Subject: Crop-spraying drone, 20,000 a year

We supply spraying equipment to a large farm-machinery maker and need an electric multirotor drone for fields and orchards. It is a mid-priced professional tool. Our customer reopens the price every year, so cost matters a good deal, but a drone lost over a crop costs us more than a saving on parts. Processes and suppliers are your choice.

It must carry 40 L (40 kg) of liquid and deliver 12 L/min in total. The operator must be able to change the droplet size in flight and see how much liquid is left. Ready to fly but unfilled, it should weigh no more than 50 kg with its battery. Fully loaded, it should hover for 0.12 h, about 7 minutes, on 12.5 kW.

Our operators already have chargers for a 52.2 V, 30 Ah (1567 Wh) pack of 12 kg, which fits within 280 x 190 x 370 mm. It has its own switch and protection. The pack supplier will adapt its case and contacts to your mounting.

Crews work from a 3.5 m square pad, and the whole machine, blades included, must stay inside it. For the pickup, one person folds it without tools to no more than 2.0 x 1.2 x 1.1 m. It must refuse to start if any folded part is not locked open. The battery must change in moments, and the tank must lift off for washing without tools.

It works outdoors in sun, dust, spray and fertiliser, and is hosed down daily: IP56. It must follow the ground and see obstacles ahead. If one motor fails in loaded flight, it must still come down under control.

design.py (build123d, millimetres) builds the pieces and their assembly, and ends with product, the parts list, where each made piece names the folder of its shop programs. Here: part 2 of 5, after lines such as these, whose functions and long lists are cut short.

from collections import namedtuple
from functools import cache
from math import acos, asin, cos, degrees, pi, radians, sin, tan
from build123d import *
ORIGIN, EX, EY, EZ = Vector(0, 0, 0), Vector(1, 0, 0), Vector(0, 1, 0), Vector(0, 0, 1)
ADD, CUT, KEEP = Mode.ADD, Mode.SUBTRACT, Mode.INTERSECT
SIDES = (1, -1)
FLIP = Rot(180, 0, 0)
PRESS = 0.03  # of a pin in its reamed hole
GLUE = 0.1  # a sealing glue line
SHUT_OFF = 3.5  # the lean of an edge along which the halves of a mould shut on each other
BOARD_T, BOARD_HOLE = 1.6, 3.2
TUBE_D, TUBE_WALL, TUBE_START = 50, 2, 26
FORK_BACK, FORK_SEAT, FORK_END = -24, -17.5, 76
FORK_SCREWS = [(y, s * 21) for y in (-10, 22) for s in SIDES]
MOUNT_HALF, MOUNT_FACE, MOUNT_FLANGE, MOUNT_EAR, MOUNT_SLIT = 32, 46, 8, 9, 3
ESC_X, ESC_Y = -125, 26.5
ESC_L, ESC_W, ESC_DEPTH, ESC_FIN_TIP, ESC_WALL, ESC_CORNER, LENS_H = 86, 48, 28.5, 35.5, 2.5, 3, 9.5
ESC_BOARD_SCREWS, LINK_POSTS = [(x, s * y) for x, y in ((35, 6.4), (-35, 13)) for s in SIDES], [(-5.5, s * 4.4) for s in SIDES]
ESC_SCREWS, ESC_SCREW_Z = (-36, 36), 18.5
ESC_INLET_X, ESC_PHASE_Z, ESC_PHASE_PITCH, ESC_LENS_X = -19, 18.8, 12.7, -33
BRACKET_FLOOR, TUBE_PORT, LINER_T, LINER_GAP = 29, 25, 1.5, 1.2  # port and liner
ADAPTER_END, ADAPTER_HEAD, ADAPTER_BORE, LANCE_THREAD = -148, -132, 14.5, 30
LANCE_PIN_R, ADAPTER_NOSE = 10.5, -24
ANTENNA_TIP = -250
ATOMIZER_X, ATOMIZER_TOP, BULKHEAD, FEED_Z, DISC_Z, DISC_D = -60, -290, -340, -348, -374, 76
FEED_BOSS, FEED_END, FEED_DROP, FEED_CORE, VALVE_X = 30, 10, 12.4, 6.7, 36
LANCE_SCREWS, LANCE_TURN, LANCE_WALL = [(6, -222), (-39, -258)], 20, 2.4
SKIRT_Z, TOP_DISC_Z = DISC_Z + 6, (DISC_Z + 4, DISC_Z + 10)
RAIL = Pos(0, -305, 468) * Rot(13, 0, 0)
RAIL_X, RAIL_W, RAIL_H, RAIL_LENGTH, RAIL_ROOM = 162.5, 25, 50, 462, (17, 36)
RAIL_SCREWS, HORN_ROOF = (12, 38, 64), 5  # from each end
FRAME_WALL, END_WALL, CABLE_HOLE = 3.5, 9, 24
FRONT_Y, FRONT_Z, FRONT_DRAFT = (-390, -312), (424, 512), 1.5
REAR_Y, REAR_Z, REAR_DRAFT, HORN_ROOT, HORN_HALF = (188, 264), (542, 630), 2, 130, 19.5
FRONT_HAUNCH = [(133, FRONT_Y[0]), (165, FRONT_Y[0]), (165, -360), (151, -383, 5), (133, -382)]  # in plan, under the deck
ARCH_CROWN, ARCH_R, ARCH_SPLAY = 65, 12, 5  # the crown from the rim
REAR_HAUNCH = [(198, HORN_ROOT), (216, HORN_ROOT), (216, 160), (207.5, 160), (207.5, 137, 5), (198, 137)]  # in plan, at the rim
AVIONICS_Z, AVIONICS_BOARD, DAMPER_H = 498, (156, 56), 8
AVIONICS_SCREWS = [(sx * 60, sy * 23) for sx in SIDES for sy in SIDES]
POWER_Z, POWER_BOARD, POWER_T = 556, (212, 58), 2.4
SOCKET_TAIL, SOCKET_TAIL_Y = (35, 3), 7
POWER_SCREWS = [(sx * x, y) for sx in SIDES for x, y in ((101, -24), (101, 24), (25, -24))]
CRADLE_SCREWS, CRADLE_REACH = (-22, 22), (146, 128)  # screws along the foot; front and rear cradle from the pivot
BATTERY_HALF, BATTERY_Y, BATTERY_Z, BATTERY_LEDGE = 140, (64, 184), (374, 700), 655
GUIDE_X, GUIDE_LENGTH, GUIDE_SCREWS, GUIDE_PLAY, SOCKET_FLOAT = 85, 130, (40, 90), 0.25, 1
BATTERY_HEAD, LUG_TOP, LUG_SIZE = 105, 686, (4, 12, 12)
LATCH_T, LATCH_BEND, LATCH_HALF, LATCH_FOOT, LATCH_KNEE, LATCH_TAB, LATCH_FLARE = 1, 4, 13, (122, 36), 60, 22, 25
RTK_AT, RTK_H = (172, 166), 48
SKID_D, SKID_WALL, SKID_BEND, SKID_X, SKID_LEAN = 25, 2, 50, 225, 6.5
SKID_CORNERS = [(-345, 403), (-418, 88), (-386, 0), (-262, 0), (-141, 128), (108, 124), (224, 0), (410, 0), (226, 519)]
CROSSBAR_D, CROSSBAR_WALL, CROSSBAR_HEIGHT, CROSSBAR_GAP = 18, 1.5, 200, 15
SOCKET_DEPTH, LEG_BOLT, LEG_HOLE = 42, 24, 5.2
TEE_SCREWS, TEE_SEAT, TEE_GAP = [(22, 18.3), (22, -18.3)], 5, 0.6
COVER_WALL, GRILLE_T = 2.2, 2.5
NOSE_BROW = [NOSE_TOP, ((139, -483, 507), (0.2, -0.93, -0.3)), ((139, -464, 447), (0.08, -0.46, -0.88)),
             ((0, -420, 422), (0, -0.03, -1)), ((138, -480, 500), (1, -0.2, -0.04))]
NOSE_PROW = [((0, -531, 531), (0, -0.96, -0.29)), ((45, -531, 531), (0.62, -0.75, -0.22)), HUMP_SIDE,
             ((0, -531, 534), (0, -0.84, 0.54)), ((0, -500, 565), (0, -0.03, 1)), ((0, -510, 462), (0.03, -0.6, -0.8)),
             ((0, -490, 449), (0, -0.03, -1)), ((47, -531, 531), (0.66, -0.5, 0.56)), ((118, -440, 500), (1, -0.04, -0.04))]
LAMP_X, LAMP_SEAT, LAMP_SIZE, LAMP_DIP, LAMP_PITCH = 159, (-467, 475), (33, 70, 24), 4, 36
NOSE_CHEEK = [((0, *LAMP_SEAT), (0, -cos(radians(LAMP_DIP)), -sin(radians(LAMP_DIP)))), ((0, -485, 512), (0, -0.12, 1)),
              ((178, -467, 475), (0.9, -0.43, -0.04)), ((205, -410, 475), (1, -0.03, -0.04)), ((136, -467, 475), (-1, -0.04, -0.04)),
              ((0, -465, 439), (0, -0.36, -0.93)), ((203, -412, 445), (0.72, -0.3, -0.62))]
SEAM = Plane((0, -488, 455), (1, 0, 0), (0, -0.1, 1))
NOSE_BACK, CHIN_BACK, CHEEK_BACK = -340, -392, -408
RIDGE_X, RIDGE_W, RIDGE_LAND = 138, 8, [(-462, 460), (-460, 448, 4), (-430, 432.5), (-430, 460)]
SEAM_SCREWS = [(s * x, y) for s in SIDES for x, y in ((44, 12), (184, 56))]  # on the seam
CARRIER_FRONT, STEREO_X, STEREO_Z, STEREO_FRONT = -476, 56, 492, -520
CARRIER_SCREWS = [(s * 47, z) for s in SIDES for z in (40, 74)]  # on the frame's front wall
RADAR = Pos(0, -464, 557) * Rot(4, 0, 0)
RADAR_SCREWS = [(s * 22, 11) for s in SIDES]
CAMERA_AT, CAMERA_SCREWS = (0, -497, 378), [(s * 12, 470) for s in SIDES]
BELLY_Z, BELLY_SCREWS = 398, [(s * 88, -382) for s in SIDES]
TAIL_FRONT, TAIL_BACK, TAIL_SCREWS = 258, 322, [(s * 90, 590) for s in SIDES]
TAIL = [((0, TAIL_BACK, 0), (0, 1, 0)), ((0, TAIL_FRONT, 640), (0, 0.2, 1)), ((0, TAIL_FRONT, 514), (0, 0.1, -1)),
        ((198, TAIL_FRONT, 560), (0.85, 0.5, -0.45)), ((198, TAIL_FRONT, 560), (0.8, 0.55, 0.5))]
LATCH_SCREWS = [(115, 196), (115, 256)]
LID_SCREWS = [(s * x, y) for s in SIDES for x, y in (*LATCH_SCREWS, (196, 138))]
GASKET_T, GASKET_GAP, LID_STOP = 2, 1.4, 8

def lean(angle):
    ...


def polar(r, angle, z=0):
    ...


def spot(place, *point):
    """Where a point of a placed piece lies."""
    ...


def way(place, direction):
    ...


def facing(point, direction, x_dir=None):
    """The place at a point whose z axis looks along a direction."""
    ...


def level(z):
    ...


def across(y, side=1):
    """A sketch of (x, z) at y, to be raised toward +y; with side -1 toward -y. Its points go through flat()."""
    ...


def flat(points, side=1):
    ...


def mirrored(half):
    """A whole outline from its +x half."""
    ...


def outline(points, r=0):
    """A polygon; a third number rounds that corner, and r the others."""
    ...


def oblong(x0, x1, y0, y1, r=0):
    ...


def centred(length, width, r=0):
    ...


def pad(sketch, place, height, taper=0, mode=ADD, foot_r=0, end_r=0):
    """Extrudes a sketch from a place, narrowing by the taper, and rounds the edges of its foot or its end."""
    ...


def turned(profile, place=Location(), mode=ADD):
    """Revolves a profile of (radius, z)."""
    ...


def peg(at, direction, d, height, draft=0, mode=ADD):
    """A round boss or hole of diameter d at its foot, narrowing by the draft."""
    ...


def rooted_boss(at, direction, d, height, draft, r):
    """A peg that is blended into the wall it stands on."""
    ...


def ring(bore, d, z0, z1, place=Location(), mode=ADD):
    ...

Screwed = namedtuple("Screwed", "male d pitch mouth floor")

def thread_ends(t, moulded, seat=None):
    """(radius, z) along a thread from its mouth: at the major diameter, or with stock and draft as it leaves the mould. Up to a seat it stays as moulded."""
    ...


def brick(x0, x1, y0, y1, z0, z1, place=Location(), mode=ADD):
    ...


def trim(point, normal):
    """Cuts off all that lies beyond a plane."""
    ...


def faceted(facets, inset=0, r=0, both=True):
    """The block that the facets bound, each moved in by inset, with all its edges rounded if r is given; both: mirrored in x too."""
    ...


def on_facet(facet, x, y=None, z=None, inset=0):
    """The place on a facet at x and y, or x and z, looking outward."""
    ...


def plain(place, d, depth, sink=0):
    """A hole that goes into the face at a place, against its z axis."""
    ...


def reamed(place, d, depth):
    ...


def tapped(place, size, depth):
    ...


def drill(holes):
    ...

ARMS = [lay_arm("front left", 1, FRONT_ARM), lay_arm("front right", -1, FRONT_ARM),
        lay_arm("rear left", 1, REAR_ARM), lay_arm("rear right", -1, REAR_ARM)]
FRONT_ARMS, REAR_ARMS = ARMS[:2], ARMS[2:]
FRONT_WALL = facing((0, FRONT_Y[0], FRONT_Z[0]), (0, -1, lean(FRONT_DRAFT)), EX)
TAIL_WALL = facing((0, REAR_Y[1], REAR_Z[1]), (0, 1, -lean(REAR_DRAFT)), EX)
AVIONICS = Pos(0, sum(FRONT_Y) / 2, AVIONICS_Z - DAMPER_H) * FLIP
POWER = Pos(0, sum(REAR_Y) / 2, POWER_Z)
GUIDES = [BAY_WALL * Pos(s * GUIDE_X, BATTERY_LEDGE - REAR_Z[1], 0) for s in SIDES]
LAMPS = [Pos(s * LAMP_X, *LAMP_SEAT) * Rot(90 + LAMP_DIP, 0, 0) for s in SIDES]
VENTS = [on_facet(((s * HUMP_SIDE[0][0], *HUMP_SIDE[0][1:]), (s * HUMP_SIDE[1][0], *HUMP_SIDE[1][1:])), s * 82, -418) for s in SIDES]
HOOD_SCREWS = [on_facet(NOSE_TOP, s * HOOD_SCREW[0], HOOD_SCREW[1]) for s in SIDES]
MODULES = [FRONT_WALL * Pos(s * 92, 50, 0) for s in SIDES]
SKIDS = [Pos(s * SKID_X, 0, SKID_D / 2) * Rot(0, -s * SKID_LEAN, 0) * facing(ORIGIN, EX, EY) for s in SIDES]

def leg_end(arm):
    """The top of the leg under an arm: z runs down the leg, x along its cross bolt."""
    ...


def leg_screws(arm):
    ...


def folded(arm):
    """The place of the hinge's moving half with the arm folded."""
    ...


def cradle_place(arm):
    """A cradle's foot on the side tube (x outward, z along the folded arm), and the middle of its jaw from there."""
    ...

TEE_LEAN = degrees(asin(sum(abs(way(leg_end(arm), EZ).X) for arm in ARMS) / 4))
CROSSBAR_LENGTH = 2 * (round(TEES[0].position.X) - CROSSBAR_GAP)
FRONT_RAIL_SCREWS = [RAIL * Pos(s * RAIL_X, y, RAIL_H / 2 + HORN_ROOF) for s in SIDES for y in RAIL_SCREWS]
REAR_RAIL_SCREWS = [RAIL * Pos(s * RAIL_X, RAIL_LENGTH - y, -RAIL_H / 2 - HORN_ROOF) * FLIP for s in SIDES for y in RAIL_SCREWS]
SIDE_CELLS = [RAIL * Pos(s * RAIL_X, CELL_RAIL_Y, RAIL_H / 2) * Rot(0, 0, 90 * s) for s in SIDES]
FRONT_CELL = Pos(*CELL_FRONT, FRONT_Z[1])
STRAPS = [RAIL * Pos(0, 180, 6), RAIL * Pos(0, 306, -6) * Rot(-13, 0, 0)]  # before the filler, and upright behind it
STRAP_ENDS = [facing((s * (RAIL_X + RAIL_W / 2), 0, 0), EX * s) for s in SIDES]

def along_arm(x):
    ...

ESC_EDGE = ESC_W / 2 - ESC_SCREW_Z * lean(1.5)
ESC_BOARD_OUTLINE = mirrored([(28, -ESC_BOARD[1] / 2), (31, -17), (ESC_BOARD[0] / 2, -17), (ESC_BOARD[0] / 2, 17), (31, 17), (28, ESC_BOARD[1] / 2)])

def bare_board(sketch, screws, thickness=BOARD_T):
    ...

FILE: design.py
def make_capacitor_board():
    with BuildPart() as board:
        add(bare_board(outline(ESC_BOARD_OUTLINE), ESC_BOARD_SCREWS + LINK_POSTS))
        for terminal, d in (("plus", LEAD_HOLE), ("minus", LEAD_HOLE), ("bus", BUS_HOLE)):
            peg((*ESC_INLETS[terminal], 0), EZ, d, BOARD_T, mode=CUT)
    return board.part


def make_power_board():
    with BuildPart() as board:
        add(bare_board(centred(*POWER_BOARD), POWER_SCREWS, POWER_T))
        with Locations(*[(s * x, POWER_ROWS[pole]) for s in SIDES for x in POWER_COLUMNS for pole in ("plus", "minus")]):
            Hole(LEAD_HOLE / 2)
        with BuildSketch():
            with GridLocations(1, 2 * SOCKET_TAIL_Y, 1, 2):
                SlotOverall(*SOCKET_TAIL)
        extrude(amount=POWER_T, mode=CUT)
    return board.part


def make_avionics_board():
    return bare_board(centred(*AVIONICS_BOARD), AVIONICS_SCREWS)


LID_HOLE, GROMMET_GRIP = 22, 0.2  # the grommet's waist and its inner lip press on the lid by this much


def make_controller_lid():
    with BuildPart() as lid:
        extrude(centred(ESC_L, ESC_W, ESC_CORNER), 1, dir=EZ)
        peg((ESC_INLET_X, 0, 0), EZ, LID_HOLE, 1, mode=CUT)
    return lid.part


def make_arm_light():
    with BuildPart() as lens:
        pad(centred(18, 42, 3), level(0), LENS_H, 3)
        fillet(lens.edges().group_by(Axis.Z)[-1], 2)
        pad(centred(15, 39, 1.5), level(0), 8, 3, CUT, end_r=0.75)
    return lens.part


BRACKET_ENDS = (ESC_X - ESC_L / 2 - 4, ESC_X + ESC_L / 2)
BRACKET_SCREWS = [Pos(ESC_X + x, s * (ESC_Y + ESC_SCREW_Z), -BRACKET_FLOOR) * FLIP for x in ESC_SCREWS for s in SIDES]


def make_controller_bracket():
    """The lower half; the upper one is the same piece turned over. Screwed down on the two cases, their saddles squeeze a rubber liner onto the arm."""
    (x0, x1), floor = BRACKET_ENDS, level(2.5 - BRACKET_FLOOR)
    with BuildPart() as bracket:
        pad(oblong(x0, x1, -52, 52, 5), level(-BRACKET_FLOOR), 2.5, 3)
        pad(centred(3, 69), Pos(x0 + 2, 0, 0) * floor, BRACKET_FLOOR - 2.8, 0.7)
        for x in (x0 + 14, x1 - 20, x1 - 2):
            pad(centred(3, 46), Pos(x, 0, 0) * floor, 10, 0.7)
        ring(0, TUBE_D + 2 * LINER_GAP, x0 - 1, x1 + 1, along_arm(0), CUT)
        for place in BRACKET_SCREWS:
            x, y, _ = place.position
            with BuildPart():
                peg((x, y, 2 - BRACKET_FLOOR), EZ, 9, 5, 2)
                trim((x, y, -ESC_EDGE), (0, -lean(1.5) * y / abs(y), 1))
            peg((x, y, -20), -EZ, 4.7, 10, 1, CUT)
        for k in range(3):
            for s in SIDES:
                pad(centred(5.5, 18, 2), Pos(x1 - 14 - 12 * k, s * 19, 0) * floor * FLIP, 3, 3, CUT)
    return bracket.part


def make_clamp_liner():
    with BuildPart() as liner:
        ring(TUBE_D, TUBE_D + 2 * LINER_T, *BRACKET_ENDS, along_arm(0))
        for s in SIDES:
            trim(ORIGIN, (0, s * cos(radians(52)), sin(radians(52))))
    return liner.part


# ---------------------------------------------------------------- antenna, lance and atomizer

ADAPTER_TOP = MOUNT_FLANGE - MOUNT_FACE
ADAPTER_PROFILE = [(8.05, ADAPTER_NOSE), (8.47, ADAPTER_NOSE - 0.5), (8.47, ADAPTER_TOP), (9, ADAPTER_TOP - 0.6),
                   (9, -MOUNT_FACE), (9.8, -MOUNT_FACE), (9.8, ADAPTER_HEAD),
                   (LANCE_THREAD / 2 - 1, ADAPTER_HEAD), (LANCE_THREAD / 2, ADAPTER_HEAD - 1), (LANCE_THREAD / 2, ADAPTER_END)]
ADAPTER_RELIEF, ADAPTER_RUN_IN = (16.7, 2), 5
# A face spanner tightens the shaft by these; the lance's pin then goes into the one that lies nearest its line
ADAPTER_HOLES = [reamed(Pos(polar(LANCE_PIN_R, 60 * k, ADAPTER_END)) * FLIP, 3 - PRESS, 6) for k in range(6)]


def make_adapter_shaft():
    """Stands still inside the lower rotor's shaft: a pilot and M18 x 1 into the mount, M30 x 1.5 for the lance nut or the antenna."""
    with BuildPart() as shaft:
        turned([(ADAPTER_BORE / 2, ADAPTER_NOSE), *ADAPTER_PROFILE, (ADAPTER_BORE / 2, ADAPTER_END)])
        ring(ADAPTER_RELIEF[0], 20, -MOUNT_FACE, ADAPTER_RELIEF[1] - MOUNT_FACE, mode=CUT)
        ring(ADAPTER_RELIEF[0], 20, ADAPTER_TOP, ADAPTER_TOP + ADAPTER_RUN_IN, mode=CUT)
        drill(ADAPTER_HOLES)
    return shaft.part


NUT_TOP = ADAPTER_HEAD - 3
SLEEVE_THREAD = Screwed(False, LANCE_THREAD, 1.5, NUT_TOP, ADAPTER_END)


def make_antenna_sleeve(moulded=False):
    mouth, floor = thread_ends(SLEEVE_THREAD, moulded)
    with BuildPart() as sleeve:
        turned([mouth, (18, NUT_TOP), (17.6, ADAPTER_END - 2), (11, ADAPTER_END - 11, 4), (6.5, ANTENNA_TIP, 4), (0, ANTENNA_TIP), (0, ANTENNA_TIP + 2.5),
                (4.2, ANTENNA_TIP + 2.5), (8.6, ADAPTER_END - 10), (13.5, ADAPTER_END - 2.5), (13.6, ADAPTER_END), floor])
    return sleeve.part


STEM_FLANGE, STEM_END, STEM_GROOVE = (27, ADAPTER_END - 4), -214, (19, -208, -204)
STEM_SCREW, STEM_BORE = -200, 16
STEM_PROFILE = [(10.5, STEM_END), (11, STEM_END + 0.5), (11, STEM_FLANGE[1]), (STEM_FLANGE[0] / 2, STEM_FLANGE[1]), (STEM_FLANGE[0] / 2, ADAPTER_END)]
STEM_HOLES = [plain(Pos(LANCE_PIN_R, 0, ADAPTER_END), 3.2, 2), *[tapped(facing((0, s * 11, STEM_SCREW), EY * s), 3, 5) for s in SIDES]]


def make_lance_stem():
    with BuildPart() as stem:
        turned([(STEM_BORE / 2, STEM_END), *STEM_PROFILE, (STEM_BORE / 2, ADAPTER_END)])
        ring(STEM_GROOVE[0], 24, *STEM_GROOVE[1:], mode=CUT)
        drill(STEM_HOLES)
    return stem.part


NUT_LIP = STEM_FLANGE[1]
NUT_THREAD = SLEEVE_THREAD._replace(floor=NUT_LIP + 1.5)


def make_lance_nut(moulded=False):
    with BuildPart() as nut:
        turned([(18, NUT_TOP), (18.4, NUT_LIP), (17.6, -194), (15.6, -194), (15.2, NUT_LIP - 3), (11.3, NUT_LIP - 3), (11.3, NUT_LIP),
                *thread_ends(NUT_THREAD, moulded, NUT_LIP)[::-1]])
        for k in range(18):  # grip ribs
            pad(oblong(17, 20, -1.4, 1.4), Rot(0, 0, 20 * k) * level(NUT_LIP) * FLIP, 34, 0.8)
    return nut.part


def lance_body(inset):
    """The +y half of the crank: a collar, a slanting arm and a cap over the atomizer."""
    past = 5 if inset else 0
    with BuildPart() as body:
        turned([(0, -196 + past), (15 - inset, -196.3 + past), (15 - inset, -236 + inset, 9 - inset), (0, -237 + inset)])
        turned([(0, -272 - inset), (26 - inset, -274 - inset, 10 - inset), (26 - inset, -301.5 - past), (0, -302 - past)], Pos(ATOMIZER_X, 0, 0))
        with BuildSketch(mode=Mode.PRIVATE) as crank:
            add(outline(flat([(-4, -210), (9, -229), (-38, -290), (-64, -280)]), 4))
            if inset:
                offset(amount=-inset)
        pad(crank.sketch, across(0), 12.5 - inset, 3, end_r=0.4 * inset)
        trim(ORIGIN, -EY)
    return body.part


def hose_window():
    with BuildPart() as window:
        pad(outline(flat([(-34, -262), (-18, -262), (-18, -288), (-34, -288)]), 2), across(0), 6, 3)
    return window.part


ATOMIZER_SCREWS = [facing((x, s * r, z), EY * s) for x, r, z in ((ATOMIZER_X, 26, -296), (0, 15, STEM_SCREW)) for s in SIDES]


@cache
def lance_shell():
    with BuildPart() as shell:
        add(lance_body(0))
        add(lance_body(LANCE_WALL), mode=CUT)
        turned([(11, -197), (13.5, -196.8), (13.5, -211.2), (11, -211), (11, STEM_GROOVE[1] + 0.1), (9.7, STEM_GROOVE[1] + 0.2),
                (9.7, STEM_GROOVE[2] - 0.2), (11, STEM_GROOVE[2] - 0.1)])
        trim(ORIGIN, -EY)
        for x, z in LANCE_SCREWS:
            peg((x, 12.5, z), -EY, 6.4, 12.5, 1)
            peg((x, 18, z), -EY, 7, 5.5, 3, CUT)
        add(hose_window(), mode=CUT)
        for place in ATOMIZER_SCREWS[::2]:
            peg(place.position, -EY, 3.4, 5, 0.6, CUT)
    return shell.part


def make_lance_shell_left():
    with BuildPart() as shell:
        add(lance_shell())
        for x, z in LANCE_SCREWS:
            peg((x, 0, z), EY, 3.4, 13, 0.6, CUT)
    return shell.part


def make_lance_shell_right():
    with BuildPart() as shell:
        mirror(lance_shell(), about=Plane.XZ)
        for x, z in LANCE_SCREWS:
            peg((x, 0, z), -EY, 2.45, 10, 0.6, CUT)
    return shell.part


ATOMIZER_HOLES = [*[tapped(facing((0, s * 23.5, -296), EY * s), 3, 6.5) for s in SIDES], tapped(facing((FEED_BOSS, 0, FEED_Z), EX), 8, 17.9)._replace(depth=19.9)]


def atomizer_casting():
    """It passes the motor's heat to the rotors' wash and to the liquid."""
    with BuildPart() as body:
        turned([(21, ATOMIZER_TOP), (23.3, ATOMIZER_TOP), (24.8, DISC_Z + 19, 4), (40, DISC_Z + 9), (40.2, SKIRT_Z), (38, SKIRT_Z), (37.8, DISC_Z + 7.6), (21.6, DISC_Z + 18),
                (21.2, BULKHEAD - 2.5), (4, BULKHEAD - 2.5), (4, BULKHEAD), (20.5, BULKHEAD)])
        for s in SIDES:
            peg((0, s * 11, BULKHEAD), -EZ, 3.4, 2.5, mode=CUT)
            pad(centred(8, 5, 1.2), Pos(0, s * 20.5, BULKHEAD), ATOMIZER_TOP - BULKHEAD - 1, 0.6)  # for the lance's screws
        pad(oblong(6, 22.5, -6.2, 6.2, 2), level(BULKHEAD - 2.5) * FLIP, 11.7, 1)
        peg((22, 0, FEED_Z), EX, 12.4, FEED_BOSS - 22, 1)
        peg((FEED_BOSS, 0, FEED_Z), -EX, FEED_CORE, FEED_BOSS - FEED_END, 0.6, CUT)
        peg((FEED_DROP, 0, FEED_Z - 7), EZ, 4.5, 7, 1, CUT)  # the liquid drops into the discs' eye
    return body.part


def make_atomizer_housing():
    with BuildPart() as housing:
        add(atomizer_casting())
        drill(ATOMIZER_HOLES)
    return housing.part


def flatted(d, flat_at):
    with BuildSketch() as sketch:
        Circle(d / 2)
        add(oblong(flat_at, d, -d, d), mode=CUT)
    return sketch.sketch


def make_atomizer_disc():
    with BuildPart() as disc:
        turned([(1.7, DISC_Z), (DISC_D / 2, DISC_Z), (DISC_D / 2 - 0.1, DISC_Z + 2), (5, DISC_Z + 2, 1), (4.6, DISC_Z + 16), (1.7, DISC_Z + 16)])
        for k in range(24):
            pad(oblong(18, DISC_D / 2 - 1, -0.6, 0.6), Rot(0, 0, 15 * k) * level(DISC_Z + 2), 2, 2)
        for k in range(6):  # these centre the top disc
            pad(oblong(DISC_D / 2 - 1.4, DISC_D / 2 - 0.2, -1.2, 1.2), Rot(0, 0, 60 * k) * level(DISC_Z + 2), 3, 1)
        pad(flatted(5.25, 2.15), level(DISC_Z + 16) * FLIP, 13, 0.5, CUT)
    return disc.part


def make_atomizer_top_disc():
    z0, z1 = TOP_DISC_Z
    with BuildPart() as disc:
        turned([(17, z0), (DISC_D / 2 - 1.5, z0), (DISC_D / 2 - 1.6, z0 + 1.5), (18.5, z0 + 1.5, 0.8), (17.5, z1), (16, z1)])
    return disc.part


def make_drip_valve():
    with BuildPart() as valve:
        peg((VALVE_X, 0, FEED_Z), -EX, 8, VALVE_X - FEED_BOSS + 16)
        turned([(0, FEED_Z - 5), (5.9, FEED_Z - 5), (5.9, -339), (7.5, -338), (7.5, -324), (0, -324)], Pos(VALVE_X, 0, 0))
        peg((VALVE_X, 0, FEED_Z), -EX, 4.8, 30, mode=CUT)
        turned([(0, FEED_Z - 3), (3, FEED_Z - 3), (3, -335), (5, -335), (5, -324), (0, -324)], Pos(VALVE_X, 0, 0), CUT)
    return valve.part


# ---------------------------------------------------------------- frame

def end_face(arm, inset=0):
    return spot(arm.hinge, FORK_BACK - inset, 0, 0), way(arm.hinge, EX)


def rail_face(z, side):
    return spot(RAIL, 0, 0, z), way(RAIL, EZ * side)


def hinge_holes(arm):
    face = lambda y, z: arm.hinge * facing((FORK_BACK, y, z), EX)
    return [plain(face(0, 0), CABLE_HOLE, END_WALL + 1), *[tapped(face(y, z), 6, END_WALL + 2)._replace(depth=END_WALL + 3.5) for y, z in FORK_SCREWS]]


LEDGE_T = 8.5


def screw_flute(x, y, outward, z, up, width, height):
    """A flute in a frame's wall, widening away from the ledge that takes a screw; outward: along y."""
    with BuildPart() as flute:
        pad(oblong(-width / 2, 20, -width / 2, width / 2, width / 2 - 0.5), facing((x, y, z), EZ * up, EY * outward), height, -1)
    return flute.part


FRONT_LEDGES = [(x, y, 1 if y > sum(FRONT_Y) / 2 else -1) for x, y, *_ in [*[p.position for arm in FRONT_ARMS for p in leg_screws(arm)], *BELLY_SCREWS]]
REAR_LEDGES = [(x, y, 1 if y > sum(REAR_Y) / 2 else -1) for x, y in LID_SCREWS]
HORN_UNDERSIDE = ((0, FRONT_Y[1] + 1, FRONT_Z[0]), (0, 0.4, -1))
FRONT_HORN_END = ((0, -227, FRONT_Z[0]), (0, 1, lean(SHUT_OFF)))


def front_body(wall):
    """The beam and its two horns, open below; with a wall, the room inside."""
    slope, past = lean(FRONT_DRAFT), 30 if wall else 0
    (y0, y1), (z0, z1), cheek = FRONT_Y, FRONT_Z, RAIL_W / 2 + 0.4 + FRAME_WALL
    bottom, end = ((0, 0, z0 - past), -EZ), end_face(ARMS[0], END_WALL - wall if wall else 0)
    beam = faceted([((0, 0, z1), EZ), bottom, ((0, y0, z0), (0, -1, slope)), ((0, y1, z0), (0, 1, slope)), end, ((197, 0, z0), (1, 0, slope))], wall)
    horn = faceted([rail_face(RAIL_H / 2 + (wall or HORN_ROOF), 1), *([] if wall else [HORN_UNDERSIDE]), bottom,
                    ((RAIL_X + cheek, 0, z1), (1, 0, slope)), ((RAIL_X - cheek, 0, z1), (-1, 0, slope)),
                    ((0, y1 - 4 - 3 * wall, z0), -EY), (Vector(FRONT_HORN_END[0]) + EY * past, FRONT_HORN_END[1])], wall, both=False)
    with BuildPart() as body:
        add(horn)
        mirror(about=Plane.YZ)
        add(beam)
    return body.part


def front_flutes():
    return [screw_flute(*ledge, FRONT_Z[0] + LEDGE_T, 1, 6.5, 90) for ledge in FRONT_LEDGES]


CELL_SCREWS = [Pos(s * 22, 0, 0) for s in SIDES]
MODULE_SCREWS = [Pos(s * 30, 0, 0) for s in SIDES]
FRONT_WALL_SCREWS = [*[FRONT_WALL * Pos(x, z, 0) for x, z in CARRIER_SCREWS], *[module * screw for module in MODULES for screw in MODULE_SCREWS]]


def front_haunches():
    """They lead each arm's moment out of the end wall: an arch over the way into the horn, and a haunch into the front wall."""
    wall, height = facing((RAIL_X, FRONT_Y[1], FRONT_Z[0]), (0, -1, -lean(FRONT_DRAFT)), EX), FRONT_Z[1] - FRONT_Z[0]
    archway = mirrored([(RAIL_W / 2 + ARCH_CROWN * lean(ARCH_SPLAY), 0), (RAIL_W / 2, ARCH_CROWN, ARCH_R)])
    with BuildPart() as haunches:
        pad(oblong(-RAIL_W, RAIL_W, 0, height), wall, FRAME_WALL)
        pad(outline(archway), wall, FRAME_WALL, mode=CUT)
        pad(outline(flat(FRONT_HAUNCH)), level(FRONT_Z[1] - FRAME_WALL) * FLIP, height, FRONT_DRAFT)
        mirror(about=Plane.YZ)
    return haunches.part


def front_frame_casting():
    z0, deck = FRONT_Z[0], FRONT_Z[1] - FRAME_WALL
    with BuildPart() as frame:
        add(front_body(0))
        with BuildPart(mode=CUT):
            add(front_body(FRAME_WALL))
            add(front_haunches(), mode=CUT)
            for ledge in FRONT_LEDGES:
                add(screw_flute(*ledge, z0, 1, 11.5, 90), mode=CUT)
            for x, y in AVIONICS_SCREWS:
                peg((x, sum(FRONT_Y) / 2 + y, deck), -EZ, 8, deck - AVIONICS_Z, 3, CUT)
            for x, half in [(s * x, half) for s in SIDES for x, half in ((54.5, 13), (124, 7))]:  # ribs give the screws their thread
                pad(oblong(-half, half, -8.3, 0), Pos(x, FRONT_Y[0], deck) * FLIP, 51, FRONT_DRAFT, CUT)
            for screw in CELL_SCREWS:
                peg(spot(FRONT_CELL * screw, 0, 0, -FRAME_WALL), -EZ, 8, 3, 3, CUT)
        add(front_flutes(), mode=CUT)
        for place in HOOD_SCREWS:
            with BuildPart():
                peg((place.position.X, place.position.Y, deck), EZ, 9, 20, 1.5)
                trim(spot(place, 0, 0, -COVER_WALL), way(place, EZ))
    return frame.part


NOSE_GROMMET, LAMP_GROMMETS = FRONT_WALL * Pos(0, 56, 0), [FRONT_WALL * Pos(s * 72, 20, 0) for s in SIDES]
FRONT_FRAME_HOLES = [
    *[hole for arm in FRONT_ARMS for hole in hinge_holes(arm)],
    *[tapped(place, 5, LEDGE_T + 2) for arm in FRONT_ARMS for place in leg_screws(arm)],
    *[plain(place, 6.6, HORN_ROOF + 1) for place in FRONT_RAIL_SCREWS],
    *[tapped(AVIONICS * Pos(x, y, -DAMPER_H), 3, 7) for x, y in AVIONICS_SCREWS],
    *[tapped(Pos(x, y, FRONT_Z[0]) * FLIP, 4, LEDGE_T + 2) for x, y in BELLY_SCREWS],
    *[tapped(place * level(-COVER_WALL), 4, 9) for place in HOOD_SCREWS],
    *[tapped(place, 4, 7.6) for place in FRONT_WALL_SCREWS],
    *[tapped(FRONT_CELL * screw, 4, 8) for screw in CELL_SCREWS],
    plain(NOSE_GROMMET, 20, 5), *[plain(place, 16, 5) for place in LAMP_GROMMETS],
    *[plain(module * Pos(s * 10, 0, 0), 12, 5) for s, module in zip(SIDES, MODULES)], plain(FRONT_CELL * Pos(0, -4, 0), 5, 5)]


def make_front_frame():
    with BuildPart() as frame:
        add(front_frame_casting())
        drill(FRONT_FRAME_HOLES)
    return frame.part


def rear_corners(wall, horn_end):
    """The rear frame's rim: a U round the battery."""
    face = end_face(ARMS[2], END_WALL if wall else 0)
    inner, outer = RAIL_X - HORN_HALF + wall, RAIL_X + HORN_HALF - wall
    (point, normal), back, side = face, REAR_Y[1] - wall, 214 - wall
    x_back = point.X - (normal.Y * (back - point.Y) + normal.Z * (REAR_Z[1] - point.Z)) / normal.X
    horn = [(outer, horn_end), (outer, HORN_ROOT + wall, 5)] if horn_end < HORN_ROOT else []
    return mirrored([(120 + 0.4 * wall, REAR_Y[0] + wall, 6), (inner, 165 + 0.4 * wall, 6), (inner, horn_end), *horn,
                     (side, HORN_ROOT + wall, 5), (side, on_facet(face, side, z=REAR_Z[1]).position.Y, 5), (x_back, back, 5)])


def rear_plan(wall, horn_end):
    return outline(rear_corners(wall, horn_end))


HORN_SLOPE = ((0, HORN_ROOT - 6, REAR_Z[1]), (0, -0.6, 0.8))
REAR_HORN_END = ((0, 74, REAR_Z[1]), (0, -1, -lean(SHUT_OFF)))


def rear_body(wall):
    top, past = level(REAR_Z[1]) * FLIP, 20 if wall else 0
    with BuildPart() as body:
        pad(mirror(rear_plan(wall, REAR_HORN_END[0][1] - 2 - past), Plane.XZ, Mode.PRIVATE), top, 115, REAR_DRAFT)
        under = [spot(RAIL, 0, y, -RAIL_H / 2 - (0 if wall else HORN_ROOF)) for y in (330, RAIL_LENGTH + 2)]
        floor = REAR_Z[0] + wall
        pad(outline([(under[0].Y, under[0].Z), (under[1].Y, under[1].Z), (under[1].Y + 6, floor), (300, floor), (300, 700), (under[0].Y, 700)]),
            along_arm(-300), 600, mode=KEEP)
    return body.part


def rear_flutes():
    return [screw_flute(*ledge, REAR_Z[1] - LEDGE_T, -1, 5.5, 100) for ledge in REAR_LEDGES]


REAR_RADAR = TAIL_WALL * Pos(0, 62, 0)
REAR_RADAR_SCREWS = [REAR_RADAR * Pos(s * 56, -10, 0) for s in SIDES]
TAIL_SCREW_PLACES = [on_facet((TAIL_WALL.position, way(TAIL_WALL, EZ)), x, z=z) for x, z in TAIL_SCREWS]
REAR_WALL_SCREWS = [*[guide * Pos(0, -z, 0) for guide in GUIDES for z in GUIDE_SCREWS], *REAR_RADAR_SCREWS, *TAIL_SCREW_PLACES]
TAIL_GROMMETS = [REAR_RADAR * Pos(s * 74, -10, 0) for s in SIDES]


def rear_haunches():
    """They lead each arm's moment from the end wall round the outer corner to the horn."""
    with BuildPart() as haunches:
        pad(outline(flat(REAR_HAUNCH)), level(REAR_Z[1]) * FLIP, 100, -REAR_DRAFT)
        mirror(about=Plane.YZ)
    return haunches.part


def rear_frame_casting():
    floor = REAR_Z[0] + FRAME_WALL
    with BuildPart() as frame:
        add(rear_body(0))
        with BuildPart(mode=CUT):
            add(rear_body(FRAME_WALL))
            add(rear_haunches(), mode=CUT)
            for x, y, _ in [p.position for arm in REAR_ARMS for p in leg_screws(arm)]:
                peg((x, y, floor), EZ, 11, LEDGE_T - FRAME_WALL, 3, CUT)
            for x, y in POWER_SCREWS:
                peg((x, sum(REAR_Y) / 2 + y, floor), EZ, 8, POWER_Z - floor, 3, CUT)
            for x, y, z in [place.position for place in REAR_WALL_SCREWS]:  # ribs give the screws their thread
                pad(centred(12, 17.2), Pos(x, REAR_Y[y > sum(REAR_Y) / 2], floor), round(z) + 6 - floor, REAR_DRAFT, CUT)
            for ledge in REAR_LEDGES:
                add(screw_flute(*ledge, REAR_Z[1], -1, 10.5, 100), mode=CUT)
        add(rear_flutes(), mode=CUT)
        trim(*HORN_SLOPE)
        trim(*REAR_HORN_END)
    return frame.part


REAR_FRAME_HOLES = [
    *[hole for arm in REAR_ARMS for hole in hinge_holes(arm)],
    *[tapped(place, 5, LEDGE_T + 2) for arm in REAR_ARMS for place in leg_screws(arm)],
    *[plain(place, 6.6, HORN_ROOF + 1) for place in REAR_RAIL_SCREWS],
    *[tapped(POWER * Pos(x, y, 0), 3, 7) for x, y in POWER_SCREWS],
    *[tapped(Pos(x, y, REAR_Z[1]), 4, LEDGE_T + 2) for x, y in LID_SCREWS],
    *[tapped(place, 4, 7.4) for place in REAR_WALL_SCREWS],
    *[plain(Pos(s * 70, sum(REAR_Y) / 2, REAR_Z[0]) * FLIP, 4, 5) for s in SIDES],  # drains
    plain(REAR_RADAR * Pos(0, -26, 0), 10, 5), *[plain(place, 8, 5) for place in TAIL_GROMMETS]]


def make_rear_frame():
    with BuildPart() as frame:
        add(rear_frame_casting())
        drill(REAR_FRAME_HOLES)
    return frame.part


SOCKET_SIZE, SOCKET_ENTRY, SOCKET_BLADE_X, LID_T, LID_COLLAR, SOCKET_SEAL = (44, 28), 7, 10, 2.5, 6, 2.4
RTK_SCREWS = [Pos(s * RTK_AT[0] + k * 12, RTK_AT[1], 0) for s in SIDES for k in SIDES]


def round_socket(margin):
    return centred(SOCKET_SIZE[0] + 2 * margin, SOCKET_SIZE[1] + 2 * margin, 3 + margin)


def make_rear_lid():
    middle = Pos(0, sum(REAR_Y) / 2, 0)
    with BuildPart() as lid:
        pad(rear_plan(0, HORN_ROOT), level(0), LID_T, 3)
        pad(round_socket(SOCKET_SEAL + 2.2), middle * level(LID_T), LID_COLLAR, 2)  # steadies the socket, on its seal
        pad(round_socket(SOCKET_SEAL - 0.3), middle, 10, 1, CUT)
        for s in SIDES:  # ribs keep the gasket pressed between the screws
            pad(centred(208, 1.8, 0.6), middle * Pos(0, s * 29.5, 0) * FLIP, 18, 0.6)
        fillet(lid.edges().filter_by(Edge.is_interior).filter_by(Plane.XY), 0.6)
        for x, y in LID_SCREWS:
            peg((x, y, 0), -EZ, LID_STOP, GASKET_GAP, 3)
        for x, y, d in [*[(x, y, 4.8) for x, y in LID_SCREWS], *[(p.position.X, p.position.Y, 3.4) for p in RTK_SCREWS],
                        *[(s * RTK_AT[0], RTK_AT[1], 8) for s in SIDES]]:
            peg((x, y, LID_T), -EZ, d, LID_T + GASKET_GAP, mode=CUT)
    return lid.part


GASKET_WINDOW = [(*p, 2) for p in mirrored([(106, 194), (106, 204), (124, 204), (149, 168), (149, 146), (200, 146), (200, 160), (125, 248), (106, 248), (106, 258)])]


def make_lid_gasket():
    with BuildPart() as gasket:
        pad(rear_plan(0, HORN_ROOT), level(0), GASKET_T)
        pad(outline(GASKET_WINDOW), level(0), GASKET_T, mode=CUT)
        for x, y in LID_SCREWS:
            peg((x, y, 0), EZ, LID_STOP, GASKET_T, mode=CUT)
    return gasket.part


def make_socket_seal():
    with BuildPart() as seal:
        pad(round_socket(SOCKET_SEAL), level(0), LID_T + LID_COLLAR)
        pad(round_socket(0), level(0), LID_T + LID_COLLAR, mode=CUT)
    return seal.part

def make_positioning_dome():
    with BuildPart() as dome:
        turned([(0, RTK_H), (19, RTK_H - 1, 10), (22, 0), (20, 0), (17, RTK_H - 3, 8), (0, RTK_H - 2)])
        for s in SIDES:
            peg((s * 12, 0, 45.6), -EZ, 6.4, 45.6, 0.55)
            peg((s * 12, 0, 0), EZ, 2.45, 9, 0.6, CUT)
    return dome.part


def side_tube_holes(side):
    """In the tube's own axes: y along it."""
    own = (RAIL * Pos(side * RAIL_X, 0, 0)).inverse()
    wall = (RAIL_H - RAIL_ROOM[1]) / 2
    ends = [own * place * level(-HORN_ROOF) for place in FRONT_RAIL_SCREWS + REAR_RAIL_SCREWS if place.position.X * side > 0]
    feet = [own * cradle_place(arm)[0] * facing((0, 0, z), EX) for arm in ARMS if arm.side == side for z in CRADLE_SCREWS]
    straps = [own * strap * STRAP_ENDS[side < 0] for strap in STRAPS]
    cell = own * SIDE_CELLS[side < 0]
    return [*[tapped(place, 6, wall + 2) for place in ends], *[tapped(place, 4, 5.5) for place in feet + straps],
            *[tapped(cell * screw, 4, wall + 1.5) for screw in CELL_SCREWS], plain(cell, 8, wall + 1)]


def make_side_tube(side):
    with BuildPart() as tube:
        pad(centred(RAIL_W, RAIL_H, 2), across(0), RAIL_LENGTH)
        pad(centred(*RAIL_ROOM, 3), across(0), RAIL_LENGTH, mode=CUT)
        drill(side_tube_holes(side))
    return tube.part


def make_horn_seal():
    """A dam of sealant that shuts the rear frame round a side tube, up to the lid's gasket."""
    half, top, depth = HORN_HALF - FRAME_WALL, REAR_Z[1], 100
    with BuildPart() as seal:
        pad(outline(flat(mirrored([(half - depth * lean(REAR_DRAFT), top - depth), (half, top)]))), across(HORN_ROOT - 2), 6)
        pad(centred(RAIL_W, RAIL_H, 2), RAIL * across(0), RAIL_LENGTH, mode=CUT)
        trim(spot(RAIL, 0, 0, GLUE - RAIL_H / 2), way(RAIL, -EZ))
    return seal.part


def make_side_tube_left():
    return make_side_tube(1)


def make_side_tube_right():
    return make_side_tube(-1)


CRADLE_FOOT, CRADLE_HALF, CRADLE_HOLE = 4, 29, 4.5
STALK_HALF, STALK_RIB, STALK_WEB, STALK_BLEND = 13, 3, 2.6, 1.3
JAW_R, JAW_HALF, JAW_MOUTH, LIP_ROOT, LIP_T = TUBE_D / 2 + 0.7, 23, 129, 19.4, 2.6  # the mouth in degrees
LIP_LENGTH, LIP_FLARE = 10, 30


def cradle_mouth(arm):
    """The middle of a cradle's jaw, x pointing out between its lips."""
    foot, middle = cradle_place(arm)
    swing = way(foot.inverse() * folded(arm), -EY)
    return facing((round(middle.X, 1), round(middle.Y, 1), 0), EZ, (swing.X, swing.Y, 0))


def jaw_section():
    r = JAW_R + LIP_T / 2
    throat = [polar(r, s * JAW_MOUTH / 2) for s in SIDES]
    with BuildSketch() as jaw:
        with BuildLine() as middle:
            ThreePointArc(throat[0], (-r, 0), throat[1])
            for s, point in zip(SIDES, throat):
                Line(point, point + polar(LIP_LENGTH, s * LIP_FLARE))
            fillet(middle.vertices().sort_by(Axis.X)[:2], LIP_T)
            offset(amount=LIP_T / 2)
        make_face()
    return jaw.sketch


def cradle_stalk(mouth):
    """The stalk's outline, and the three pockets that leave its ribs."""
    s = 1 if mouth.position.Y > 0 else -1
    corners = [Vector(1, -s * 17), Vector(30, -s * 8), *[spot(mouth, -LIP_ROOT, k * LIP_ROOT, 0) for k in (-s, s)], Vector(14, s * 19), Vector(1, s * 17)]
    middle, r = outline([(p.X, p.Y) for p in corners[::s]]), STALK_BLEND + 0.2
    ends = [oblong(-2 * r, CRADLE_FOOT + r, -20, 20), mouth * Face(Wire.make_circle(JAW_R + LIP_T + STALK_BLEND))]  # it blends into foot and jaw
    with BuildSketch() as stalk:
        offset(middle, STALK_RIB / 2 + r)
        add(ends)
        offset(amount=-r)
    with BuildSketch() as pockets:
        offset(middle, -STALK_RIB / 2 - r)
        for start, end in ((corners[4], corners[1]), ((corners[4] + corners[1]) / 2, (corners[2] + corners[3]) / 2)):
            add(facing(start, EZ, end - start) * oblong(0, (end - start).length, -STALK_WEB / 2 - r, STALK_WEB / 2 + r), mode=CUT)
        add(ends, mode=CUT)
        offset(amount=r)
    return stalk.sketch, pockets.faces()


def make_cradle(arm):
    """A ribbed jaw; its two lips spring over the folded arm."""
    mouth = cradle_mouth(arm)
    stalk, pockets = cradle_stalk(mouth)
    with BuildPart() as cradle:
        pad(stalk, level(0), STALK_HALF + 2 * STALK_BLEND, 1)
        with BuildSketch(mode=Mode.PRIVATE) as over_ribs:
            add(oblong(CRADLE_FOOT, 200, -150, 150, 5))
            with Locations(mouth):
                Circle(JAW_R + LIP_T - 0.2, mode=CUT)
        pad(over_ribs.sketch, level(STALK_HALF), STALK_HALF, -1, CUT, foot_r=STALK_BLEND)
        for pocket in pockets:
            pad(pocket, level(STALK_WEB / 2), STALK_HALF, -1, CUT, foot_r=STALK_BLEND)
        ring(0, 2 * JAW_R + LIP_T, 0, JAW_HALF, mouth, CUT)
        trim(mouth.position, way(mouth, EX))
        pad(jaw_section(), mouth, JAW_HALF, 0.6)
        pad(oblong(-1, CRADLE_FOOT + 0.2, -19, 19), level(0), CRADLE_HALF, 0.55)
        trim(ORIGIN, -EX)
        mirror(about=Plane.XY)
        for z in CRADLE_SCREWS:
            peg((0, 0, z), EX, CRADLE_HOLE, CRADLE_FOOT + 1, mode=CUT)
    return cradle.part


def make_front_cradle():
    return make_cradle(ARMS[0])


def make_rear_cradle():
    return make_cradle(ARMS[2])


def dovetail(play):
    return mirrored([(7 + play, 0), (11 + 1.4 * play, 10 + play)])


GUIDE_SECTION = dovetail(0)
GUIDE_HOLES = [plain(Pos(0, -z, 10), 4.5, 12, sink=9.2) for z in GUIDE_SCREWS]


def make_battery_guide():
    with BuildPart() as guide:
        pad(outline(GUIDE_SECTION), across(0, -1), GUIDE_LENGTH)
        drill(GUIDE_HOLES)
    return guide.part


def make_battery():
    (y0, y1), (z0, z1), x = BATTERY_Y, BATTERY_Z, BATTERY_HALF
    plan = lambda less: outline(mirrored([(x - less, y0 + less), (x - less, y1 - 22 - less / 2), (x - 22 - less / 2, y1 - less)]), 5)
    with BuildPart() as battery:
        pad(plan(4), level(z0 + 6), z1 - z0 - 6)
        pad(plan(0), level(BATTERY_LEDGE), z1 - BATTERY_LEDGE)
        pad(oblong(-BATTERY_HEAD, BATTERY_HEAD, y1 - 20, 250, 10), level(BATTERY_LEDGE), z1 - BATTERY_LEDGE)  # head, with the plug beneath
        with BuildPart():  # corner bumpers and ribs
            pad(plan(0), level(z0), BATTERY_LEDGE - z0)
            brick(-96, 96, y0, y1, z0, z1, mode=CUT)
            brick(-x, x, y0 + 34, y1 - 56, z0, z1, mode=CUT)
            brick(-x, x, y0 + 12, y1 - 36, z0 + 22, z1, mode=CUT)
        pad(outline(flat(mirrored([(85, z1 - 1), (72, z1 + 42, 12)]))), across(112), 24)  # handle
        pad(outline(flat(mirrored([(64, z1), (56, z1 + 27, 6)]))), across(112), 24, mode=CUT)
        peg((0, 215, z1), EZ, 16, 2)  # power button
        pad(round_socket(SOCKET_FLOAT), Pos(0, sum(REAR_Y) / 2, BATTERY_LEDGE), SOCKET_ENTRY + 1.5, mode=CUT)
        for s in SIDES:  # the guides carry and locate the pack; its sprung contacts float onto the blades
            pad(centred(3, 20), Pos(s * SOCKET_BLADE_X, sum(REAR_Y) / 2, BATTERY_LEDGE), SOCKET_ENTRY + 11.5, mode=CUT)
        for guide in GUIDES:  # a runner embraces the whole guide, and ends in a funnel
            pad(oblong(-19, 19, 1, 15), guide * across(2, -1), GUIDE_LENGTH + 16)
            pad(outline(dovetail(GUIDE_PLAY)), guide * across(0, -1), GUIDE_LENGTH, mode=CUT)
            pad(outline(dovetail(GUIDE_PLAY)), guide * across(-GUIDE_LENGTH, -1), 14, -12, CUT)
        out, wide, high = LUG_SIZE
        pad(outline(flat([(BATTERY_HEAD, LUG_TOP - high), (BATTERY_HEAD + out, LUG_TOP - 2), (BATTERY_HEAD + out, LUG_TOP), (BATTERY_HEAD, LUG_TOP)])),
            across((sum(REAR_Y) - wide) / 2), wide)
    return battery.part


LID = level(REAR_Z[1] + GASKET_GAP)
LATCH = LID * Pos(0, sum(REAR_Y) / 2, LID_T)
LATCH_X = BATTERY_HEAD
LATCH_WINDOW = (LUG_SIZE[1] / 2 + 1.5, LUG_TOP - LUG_SIZE[2] - 1 - LATCH.position.Z, LUG_TOP + 0.3 - LATCH.position.Z)  # half width, sill, lintel


def make_battery_latch():
    """A leaf whose window clicks over the battery's lug once the pack is home; a thumb on its flared tab frees it."""
    (end, half), (window, sill, lintel), r = LATCH_FOOT, LATCH_WINDOW, LATCH_BEND + LATCH_T
    knee, tab = Vector(LATCH_X, LATCH_KNEE), polar(LATCH_TAB, 90 - LATCH_FLARE)
    side_view = [(end, 0), (LATCH_X, 0, r), (knee.X, knee.Y, r), tuple(knee + tab)[:2], tuple(knee + tab + polar(LATCH_T, -LATCH_FLARE))[:2],
                 (LATCH_X + LATCH_T, LATCH_KNEE - LATCH_T * lean(LATCH_FLARE / 2), LATCH_BEND), (LATCH_X + LATCH_T, LATCH_T, LATCH_BEND), (end, LATCH_T)]
    with BuildPart() as latch:
        pad(outline(flat(side_view)), across(-LATCH_HALF), 2 * LATCH_HALF)
        pad(outline([(LATCH_X + r, -half), (end, -half), (end, half), (LATCH_X + r, half)], 3), level(0), LATCH_T)
        pad(oblong(-window, window, sill, lintel, 1), along_arm(LATCH_X), LATCH_T, mode=CUT)
        for x, y in LATCH_SCREWS:
            peg((x, y - LATCH.position.Y, 0), EZ, 4.5, LATCH_T, mode=CUT)
    return latch.part


def make_tail_cover():
    with BuildPart() as cover:
        add(faceted(TAIL + [((0, 200, 0), -EY)], r=8))
        with BuildPart(mode=CUT):
            add(faceted(TAIL + [((0, 200, 0), -EY)], COVER_WALL, 8))
            for place in TAIL_SCREW_PLACES:
                with BuildPart(mode=CUT):
                    rooted_boss((place.position.X, TAIL_BACK - COVER_WALL, place.position.Z), -EY, 17, 70, 1, 1)
                    trim(place.position, way(place, -EZ))
        trim((0, TAIL_FRONT, 0), -EY)
        for place in TAIL_SCREW_PLACES:
            with BuildPart(mode=CUT):
                peg((place.position.X, TAIL_BACK, place.position.Z), -EY, 13, 70, 1)
                trim(spot(place, 0, 0, 3), way(place, -EZ))
            peg(place.position + EY * 4, -EY, 5.2, 6, 2, CUT)
    return cover.part


# ---------------------------------------------------------------- landing gear

def make_skid():
    with BuildPart() as skid:
        with BuildLine() as path:
            FilletPolyline(*SKID_CORNERS, radius=SKID_BEND)
        start, run = Vector(*SKID_CORNERS[0]), Vector(*SKID_CORNERS[1]) - Vector(*SKID_CORNERS[0])
        with BuildSketch(Plane(start, EZ, run)):
            Circle(SKID_D / 2)
            Circle(SKID_D / 2 - SKID_WALL, mode=CUT)
        sweep(path=path.wire())
        for arm in ARMS[::2]:
            ring(0, LEG_HOLE, -20, 20, SKIDS[0].inverse() * leg_end(arm) * facing((0, 0, LEG_BOLT), EX), CUT)
    return skid.part


CROSSBAR_BOLT = 38
CROSSBAR_HOLES = [plain(Pos(s * (CROSSBAR_LENGTH / 2 + CROSSBAR_GAP - CROSSBAR_BOLT), 0, CROSSBAR_D / 2), 5, CROSSBAR_D + 1) for s in SIDES]


def make_crossbar():
    with BuildPart() as bar:
        ring(CROSSBAR_D - 2 * CROSSBAR_WALL, CROSSBAR_D, -CROSSBAR_LENGTH / 2, CROSSBAR_LENGTH / 2, along_arm(0))
        drill(CROSSBAR_HOLES)
    return bar.part


TEE_BOLTS = [*TEE_SCREWS, (CROSSBAR_BOLT, 0)]
TEE_LEG, TEE_BAR = facing(ORIGIN, polar(1, 90 - TEE_LEAN), -EZ), facing(ORIGIN, EX, -EZ)


def tee_room():
    with BuildPart() as room:
        ring(0, SKID_D + 0.08, -30, 30, TEE_LEG)
        ring(0, CROSSBAR_D, 0, 50, TEE_BAR)
        for x, y in TEE_BOLTS:
            peg((x, y, 0), EZ, 4.7, 11.6, 0.7)
    return room.part


@cache
def make_tee_clamp_a():
    with BuildPart() as tee:
        turned([(0, -24.4), (16, -24), (16, 24), (0, 24.4)], TEE_LEG)
        turned([(0, 0), (12.5, 0), (12.5, 43), (13.5, 43.6), (13.5, 46), (0, 46.15)], TEE_BAR)
        pad(outline([(6, -23.6), (26.5, -23.6, 4), (36, -9), (36, 9), (28, 23.6, 4), (6, 23.6)]), level(0), TEE_SEAT, 3)
        add(tee_room(), mode=CUT)
        trim((0, 0, TEE_GAP / 2), -EZ)
        peg((CROSSBAR_BOLT, 0, 14), -EZ, 9, 2.4, 3, CUT)
    return tee.part


def make_tee_clamp_b():
    with BuildPart() as tee:
        mirror(make_tee_clamp_a(), about=Plane.XY)
    return tee.part


LEG_FLANGE, SOCKET_D = 8, 35
LEG_FLANGES = {True: [(125, -389), (156, -389), (199, -352), (199, -313), (128, -313)],
               False: [(121, 219), (158, 174), (176, 178), (186, 216), (180, 242), (126, 240)]}


def frame_underside(arm):
    """The frame's underside, in the axes of that arm's leg."""
    return leg_end(arm).inverse() * level(FRONT_Z[0] if arm.front else REAR_Z[0])


def leg_fixing_casting(arm):
    under = frame_underside(arm)
    with BuildPart() as fixing:
        corners = [spot(under, arm.side * x, y, 0) for x, y in LEG_FLANGES[arm.front]]
        pad(outline([(p.X, p.Y) for p in corners], 7), level(-40), 60, 1.5)
        trim(spot(under, 0, 0, -LEG_FLANGE), way(under, -EZ))
        peg((0, 0, -25), EZ, SOCKET_D, SOCKET_DEPTH + 25, 1)
        trim(under.position, way(under, EZ))
        peg((0, 0, SOCKET_DEPTH), -EZ, SKID_D - 0.1, SOCKET_DEPTH, 0.5, CUT)
        peg(ORIGIN, -EZ, SKID_D - 2 * SKID_WALL + 0.6, 30, 1, CUT)
    return fixing.part


def leg_fixing_holes(arm):
    own = leg_end(arm).inverse()
    return [*[plain(own * place * level(LEG_FLANGE), 5.5, LEG_FLANGE + 1) for place in leg_screws(arm)],
            plain(facing((SOCKET_D / 2, 0, LEG_BOLT), EX), LEG_HOLE, SOCKET_D)]


def make_leg_fixing(arm):
    with BuildPart() as fixing:
        add(leg_fixing_casting(arm))
        peg(ORIGIN, EZ, SKID_D + 0.1, SOCKET_DEPTH, mode=CUT)
        drill(leg_fixing_holes(arm))
    return fixing.part


def make_leg_fixing_front_left():
    return make_leg_fixing(ARMS[0])


def make_leg_fixing_front_right():
    return make_leg_fixing(ARMS[1])


def make_leg_fixing_rear_left():
    return make_leg_fixing(ARMS[2])


def make_leg_fixing_rear_right():
    return make_leg_fixing(ARMS[3])


# ---------------------------------------------------------------- nose

@cache
def nose_body(inset):
    back = [((0, NOSE_BACK + 30, 0), EY)]
    with BuildPart() as nose:
        add(faceted(NOSE_CHEEK + back, inset, 7, both=False))
        mirror(about=Plane.YZ)
        add(faceted(NOSE_BROW + back + [((170, 0, 0), EX)], inset, 8))
        add(faceted(NOSE_PROW + back, inset, 6))
    return nose.part


def hood_openings():
    """For the stereo cameras, the arms and the pilot's camera."""
    with BuildPart() as openings:
        for s in SIDES:
            peg((s * STEREO_X, -486, STEREO_Z), -EY, 17.8, -486 - STEREO_FRONT, 1)
        pad(oblong(-240, 240, 400, 518.5), across(NOSE_BACK + 1, -1), NOSE_BACK + 1 - CHEEK_BACK, SHUT_OFF)
        pad(oblong(-24, 24, 400, 479.5, 4.5), across(-480, -1), 45, SHUT_OFF)
    return openings.part


def hood_windows():
    """What the slide on top of the hood forms: the way for the radar, the vents and the screws."""
    with BuildPart() as windows:
        peg((0, -465, 600), -EZ, 83.5, 60, 1)
        for vent in VENTS:
            pad(centred(22, 44, 3), Pos(vent.position + EZ * 25) * FLIP, 45, 1)
        for place in HOOD_SCREWS:
            peg(place.position + EZ * 8, -EZ, 5.4, 14, 1)
    return windows.part


def nose_hood_moulding():
    with BuildPart() as hood:
        add(nose_body(0))
        for s in SIDES:
            peg((s * STEREO_X, -490, STEREO_Z), -EY, 25, -490 - STEREO_FRONT, 4)
        with BuildPart(mode=CUT):
            add(nose_body(COVER_WALL))
            for x, y in SEAM_SCREWS:  # lugs for the chin's screws
                pad(oblong(x - 5.5, x + 5.5, -9, 4), SEAM * across(y - 30) * Rot(-7, 0, 0), 35, 1, CUT)
        trim(SEAM.origin, -SEAM.z_dir)
        trim((0, NOSE_BACK, 0), EY)
        add(hood_openings(), mode=CUT)
        for lamp in LAMPS:
            for x, y, d in ((-8, 0, 3.6), (8, 0, 3.6), (0, 12, 7)):
                peg(spot(lamp, x, y, -4), -EY, d, 6, mode=CUT)
        add(hood_windows(), mode=CUT)
    return hood.part


CHIN_SCREWS = [Pos(spot(SEAM.location, x, y, 0)) * FLIP for x, y in SEAM_SCREWS]
HOOD_HOLES = [plain(place, 2.3, 9) for place in CHIN_SCREWS]


def make_nose_hood():
    with BuildPart() as hood:
        add(nose_hood_moulding())
        drill(HOOD_HOLES)
    return hood.part


def chin_rim():
    """All that lies behind the chin, the notch for the pilot's camera, and a land on the inside ridge between brow and cheek."""
    with BuildPart() as beyond:
        pad(outline([(CHEEK_BACK - 5, 480), (CHEEK_BACK + 3, 428), (CHIN_BACK - 1, 428), (CHIN_BACK - 1 + 108 * lean(SHUT_OFF), 320), (-300, 320), (-300, 480)]), along_arm(-250), 500)
        pad(oblong(-24.3, 24.3, -15.6, 60, 3), Pos(SEAM.origin + EZ * 3) * FLIP, 33, SHUT_OFF)
        for s in SIDES:
            pad(outline(RIDGE_LAND), along_arm(s * RIDGE_X - RIDGE_W / 2), RIDGE_W)
    return beyond.part


def make_nose_chin():
    with BuildPart() as chin:
        add(nose_body(0))
        with BuildPart(mode=CUT):
            add(nose_body(COVER_WALL))
            for place in CHIN_SCREWS:
                peg(spot(place, 0, 0, 50), EZ, 12.4, 52, 1, CUT)
        trim(SEAM.origin, SEAM.z_dir)
        add(chin_rim(), mode=CUT)
        for place in CHIN_SCREWS:
            peg(spot(place, 0, 0, 50), EZ, 8.4, 47.5, 1, CUT)
            peg(spot(place, 0, 0, 3), EZ, 3.4, 4, mode=CUT)
    return chin.part


def belly_body(inset):
    top = ((0, 0, FRONT_Z[0] + 30), EZ)
    floor, front, back = ((0, 0, BELLY_Z), -EZ), ((0, -403, BELLY_Z), (0, -0.86, -0.5)), ((0, -392.5, BELLY_Z), (0, 1, -0.03))
    with BuildPart() as body:
        add(faceted([top, floor, front, ((143, 0, BELLY_Z), (1, 0, -0.1)), ((0, -370, BELLY_Z), (0, 1, -0.02))], inset, 5))
        add(faceted([top, floor, ((0, -392, BELLY_Z), -EY), ((121.5, 0, BELLY_Z), (1, 0, -0.1)), ((0, -338, BELLY_Z), (0, 1, -0.9))], inset, 5))
        add(faceted([((0, -388, BELLY_Z), (0, 0.8, 0.6)), ((36, -403, BELLY_Z), (0.7, 0.6, 0.4)), ((0, -500, 0), -EY), ((0, 0, 380), -EZ)], -inset), mode=CUT)
    return body.part


def make_belly_cover():
    with BuildPart() as belly:
        add(belly_body(0))
        add(belly_body(COVER_WALL), mode=CUT)
        for x, y in BELLY_SCREWS:
            rooted_boss((x, y, BELLY_Z + COVER_WALL), EZ, 14.3, 38, 1, 1)
        add(belly_rim(), mode=CUT)
        for x, y in BELLY_SCREWS:
            peg((x, y, BELLY_Z), EZ, 10.4, FRONT_Z[0] - BELLY_Z - 2.5, 1, CUT)
            peg((x, y, BELLY_Z), EZ, 4.5, 40, mode=CUT)
        peg((*BELLY_OUTLET, BELLY_Z), EZ, BELLY_HOLE, 3, mode=CUT)
    return belly.part


def belly_rim():
    """All that lies over the belly cover's rim: the frame, the chin and the leg fixings."""
    with BuildPart() as over:
        pad(outline([(-600, 420.4), (-392, 420.4), (-390.5, FRONT_Z[0]), (-200, FRONT_Z[0]), (-200, 600), (-600, 600)]), along_arm(-300), 600)
        for s in SIDES:
            add(faceted([((0, -404, 414), (0, -0.36, -0.93)), ((0, 0, 408), -EZ), ((s * 125.3, 0, 408), (-s, 0, -lean(SHUT_OFF)))], both=False))
    return over.part


def make_vent_grille():
    with BuildPart() as grille:
        pad(centred(40, 56, 5), level(0), GRILLE_T, 6)
        for k in range(8):
            pad(centred(28, 3.2, 1), Pos(0, 5.4 * (k - 3.5), 0), GRILLE_T, 3, CUT)
    return grille.part


def make_lamp_housing():
    w, h, depth = LAMP_SIZE
    with BuildPart() as lamp:
        pad(centred(w, h, 7), level(0), depth, 1.5)
        fillet(lamp.edges().group_by(Axis.Z)[-1], 2)
        pad(centred(w - 4, h - 4, 5), level(0), depth - 2, 1.5, CUT, end_r=1)
        for s in SIDES:
            peg((0, s * LAMP_PITCH / 2, depth - 2), EZ, 19, 2, mode=CUT)
            rooted_boss((s * 8, 0, depth - 2), -EZ, 6.4, depth - 2, 0.7, 0.6)
            peg((s * 8, 0, 0), EZ, 2.45, 9, 0.6, CUT)
    return lamp.part


CARRIER_FLANGE = 3.5


def carrier_body(inset):
    return faceted([(RADAR.position, way(RADAR, EZ)), ((0, CARRIER_FRONT, 0), -EY), ((33, CARRIER_FRONT, 0), (1, -0.03, 0)),
                    ((0, CARRIER_FRONT, 461), (0, -0.03, -1)), ((0, -340, 0), EY)], inset, 5)


def carrier_moulding():
    with BuildPart() as carrier:
        add(carrier_body(0))
        pad(oblong(-56, 56, 30, 84, 6), FRONT_WALL, CARRIER_FLANGE, 4)
        trim(FRONT_WALL.position, way(FRONT_WALL, -EZ))
        flange = carrier.faces().sort_by_distance(spot(FRONT_WALL, *CARRIER_SCREWS[0], CARRIER_FLANGE))[0]
        fillet(flange.edges().filter_by(Edge.is_interior), 1.5)
        with BuildPart(mode=CUT):
            add(carrier_body(3))
            for x, y in RADAR_SCREWS:  # ribs for the radar's screws
                pad(oblong(x - 3.6, x + 3.6, 0, 6.3), RADAR * across(y - 25), 31, 0.6, CUT)
        for x, z in CARRIER_SCREWS:
            peg(spot(FRONT_WALL, x, z, -1), -EY, 5, 6, 2, CUT)
        for x, z in CAMERA_SCREWS:
            peg((x, CARRIER_FRONT + 3, z), EY, 6.4, 5, 1)
            peg((x, CARRIER_FRONT + 8, z), -EY, 2.5, 8, 0.6, CUT)
        for x, z, d in ((-22, STEREO_Z, 3.4), (22, STEREO_Z, 3.4), (0, STEREO_Z, 10), (0, 471, 8)):
            peg((x, CARRIER_FRONT, z), EY, d, 3, mode=CUT)
    return carrier.part


CARRIER_HOLES = [*[plain(RADAR * Pos(x, y, 0), 2.4, 8) for x, y in RADAR_SCREWS], plain(RADAR * Pos(0, 12, 0), 8, 5),
                 *[plain(RADAR * Pos(s * 12, 0, 0), 7, 5) for s in SIDES]]


def make_sensor_carrier():
    with BuildPart() as carrier:
        add(carrier_moulding())
        drill(CARRIER_HOLES)
    return carrier.part
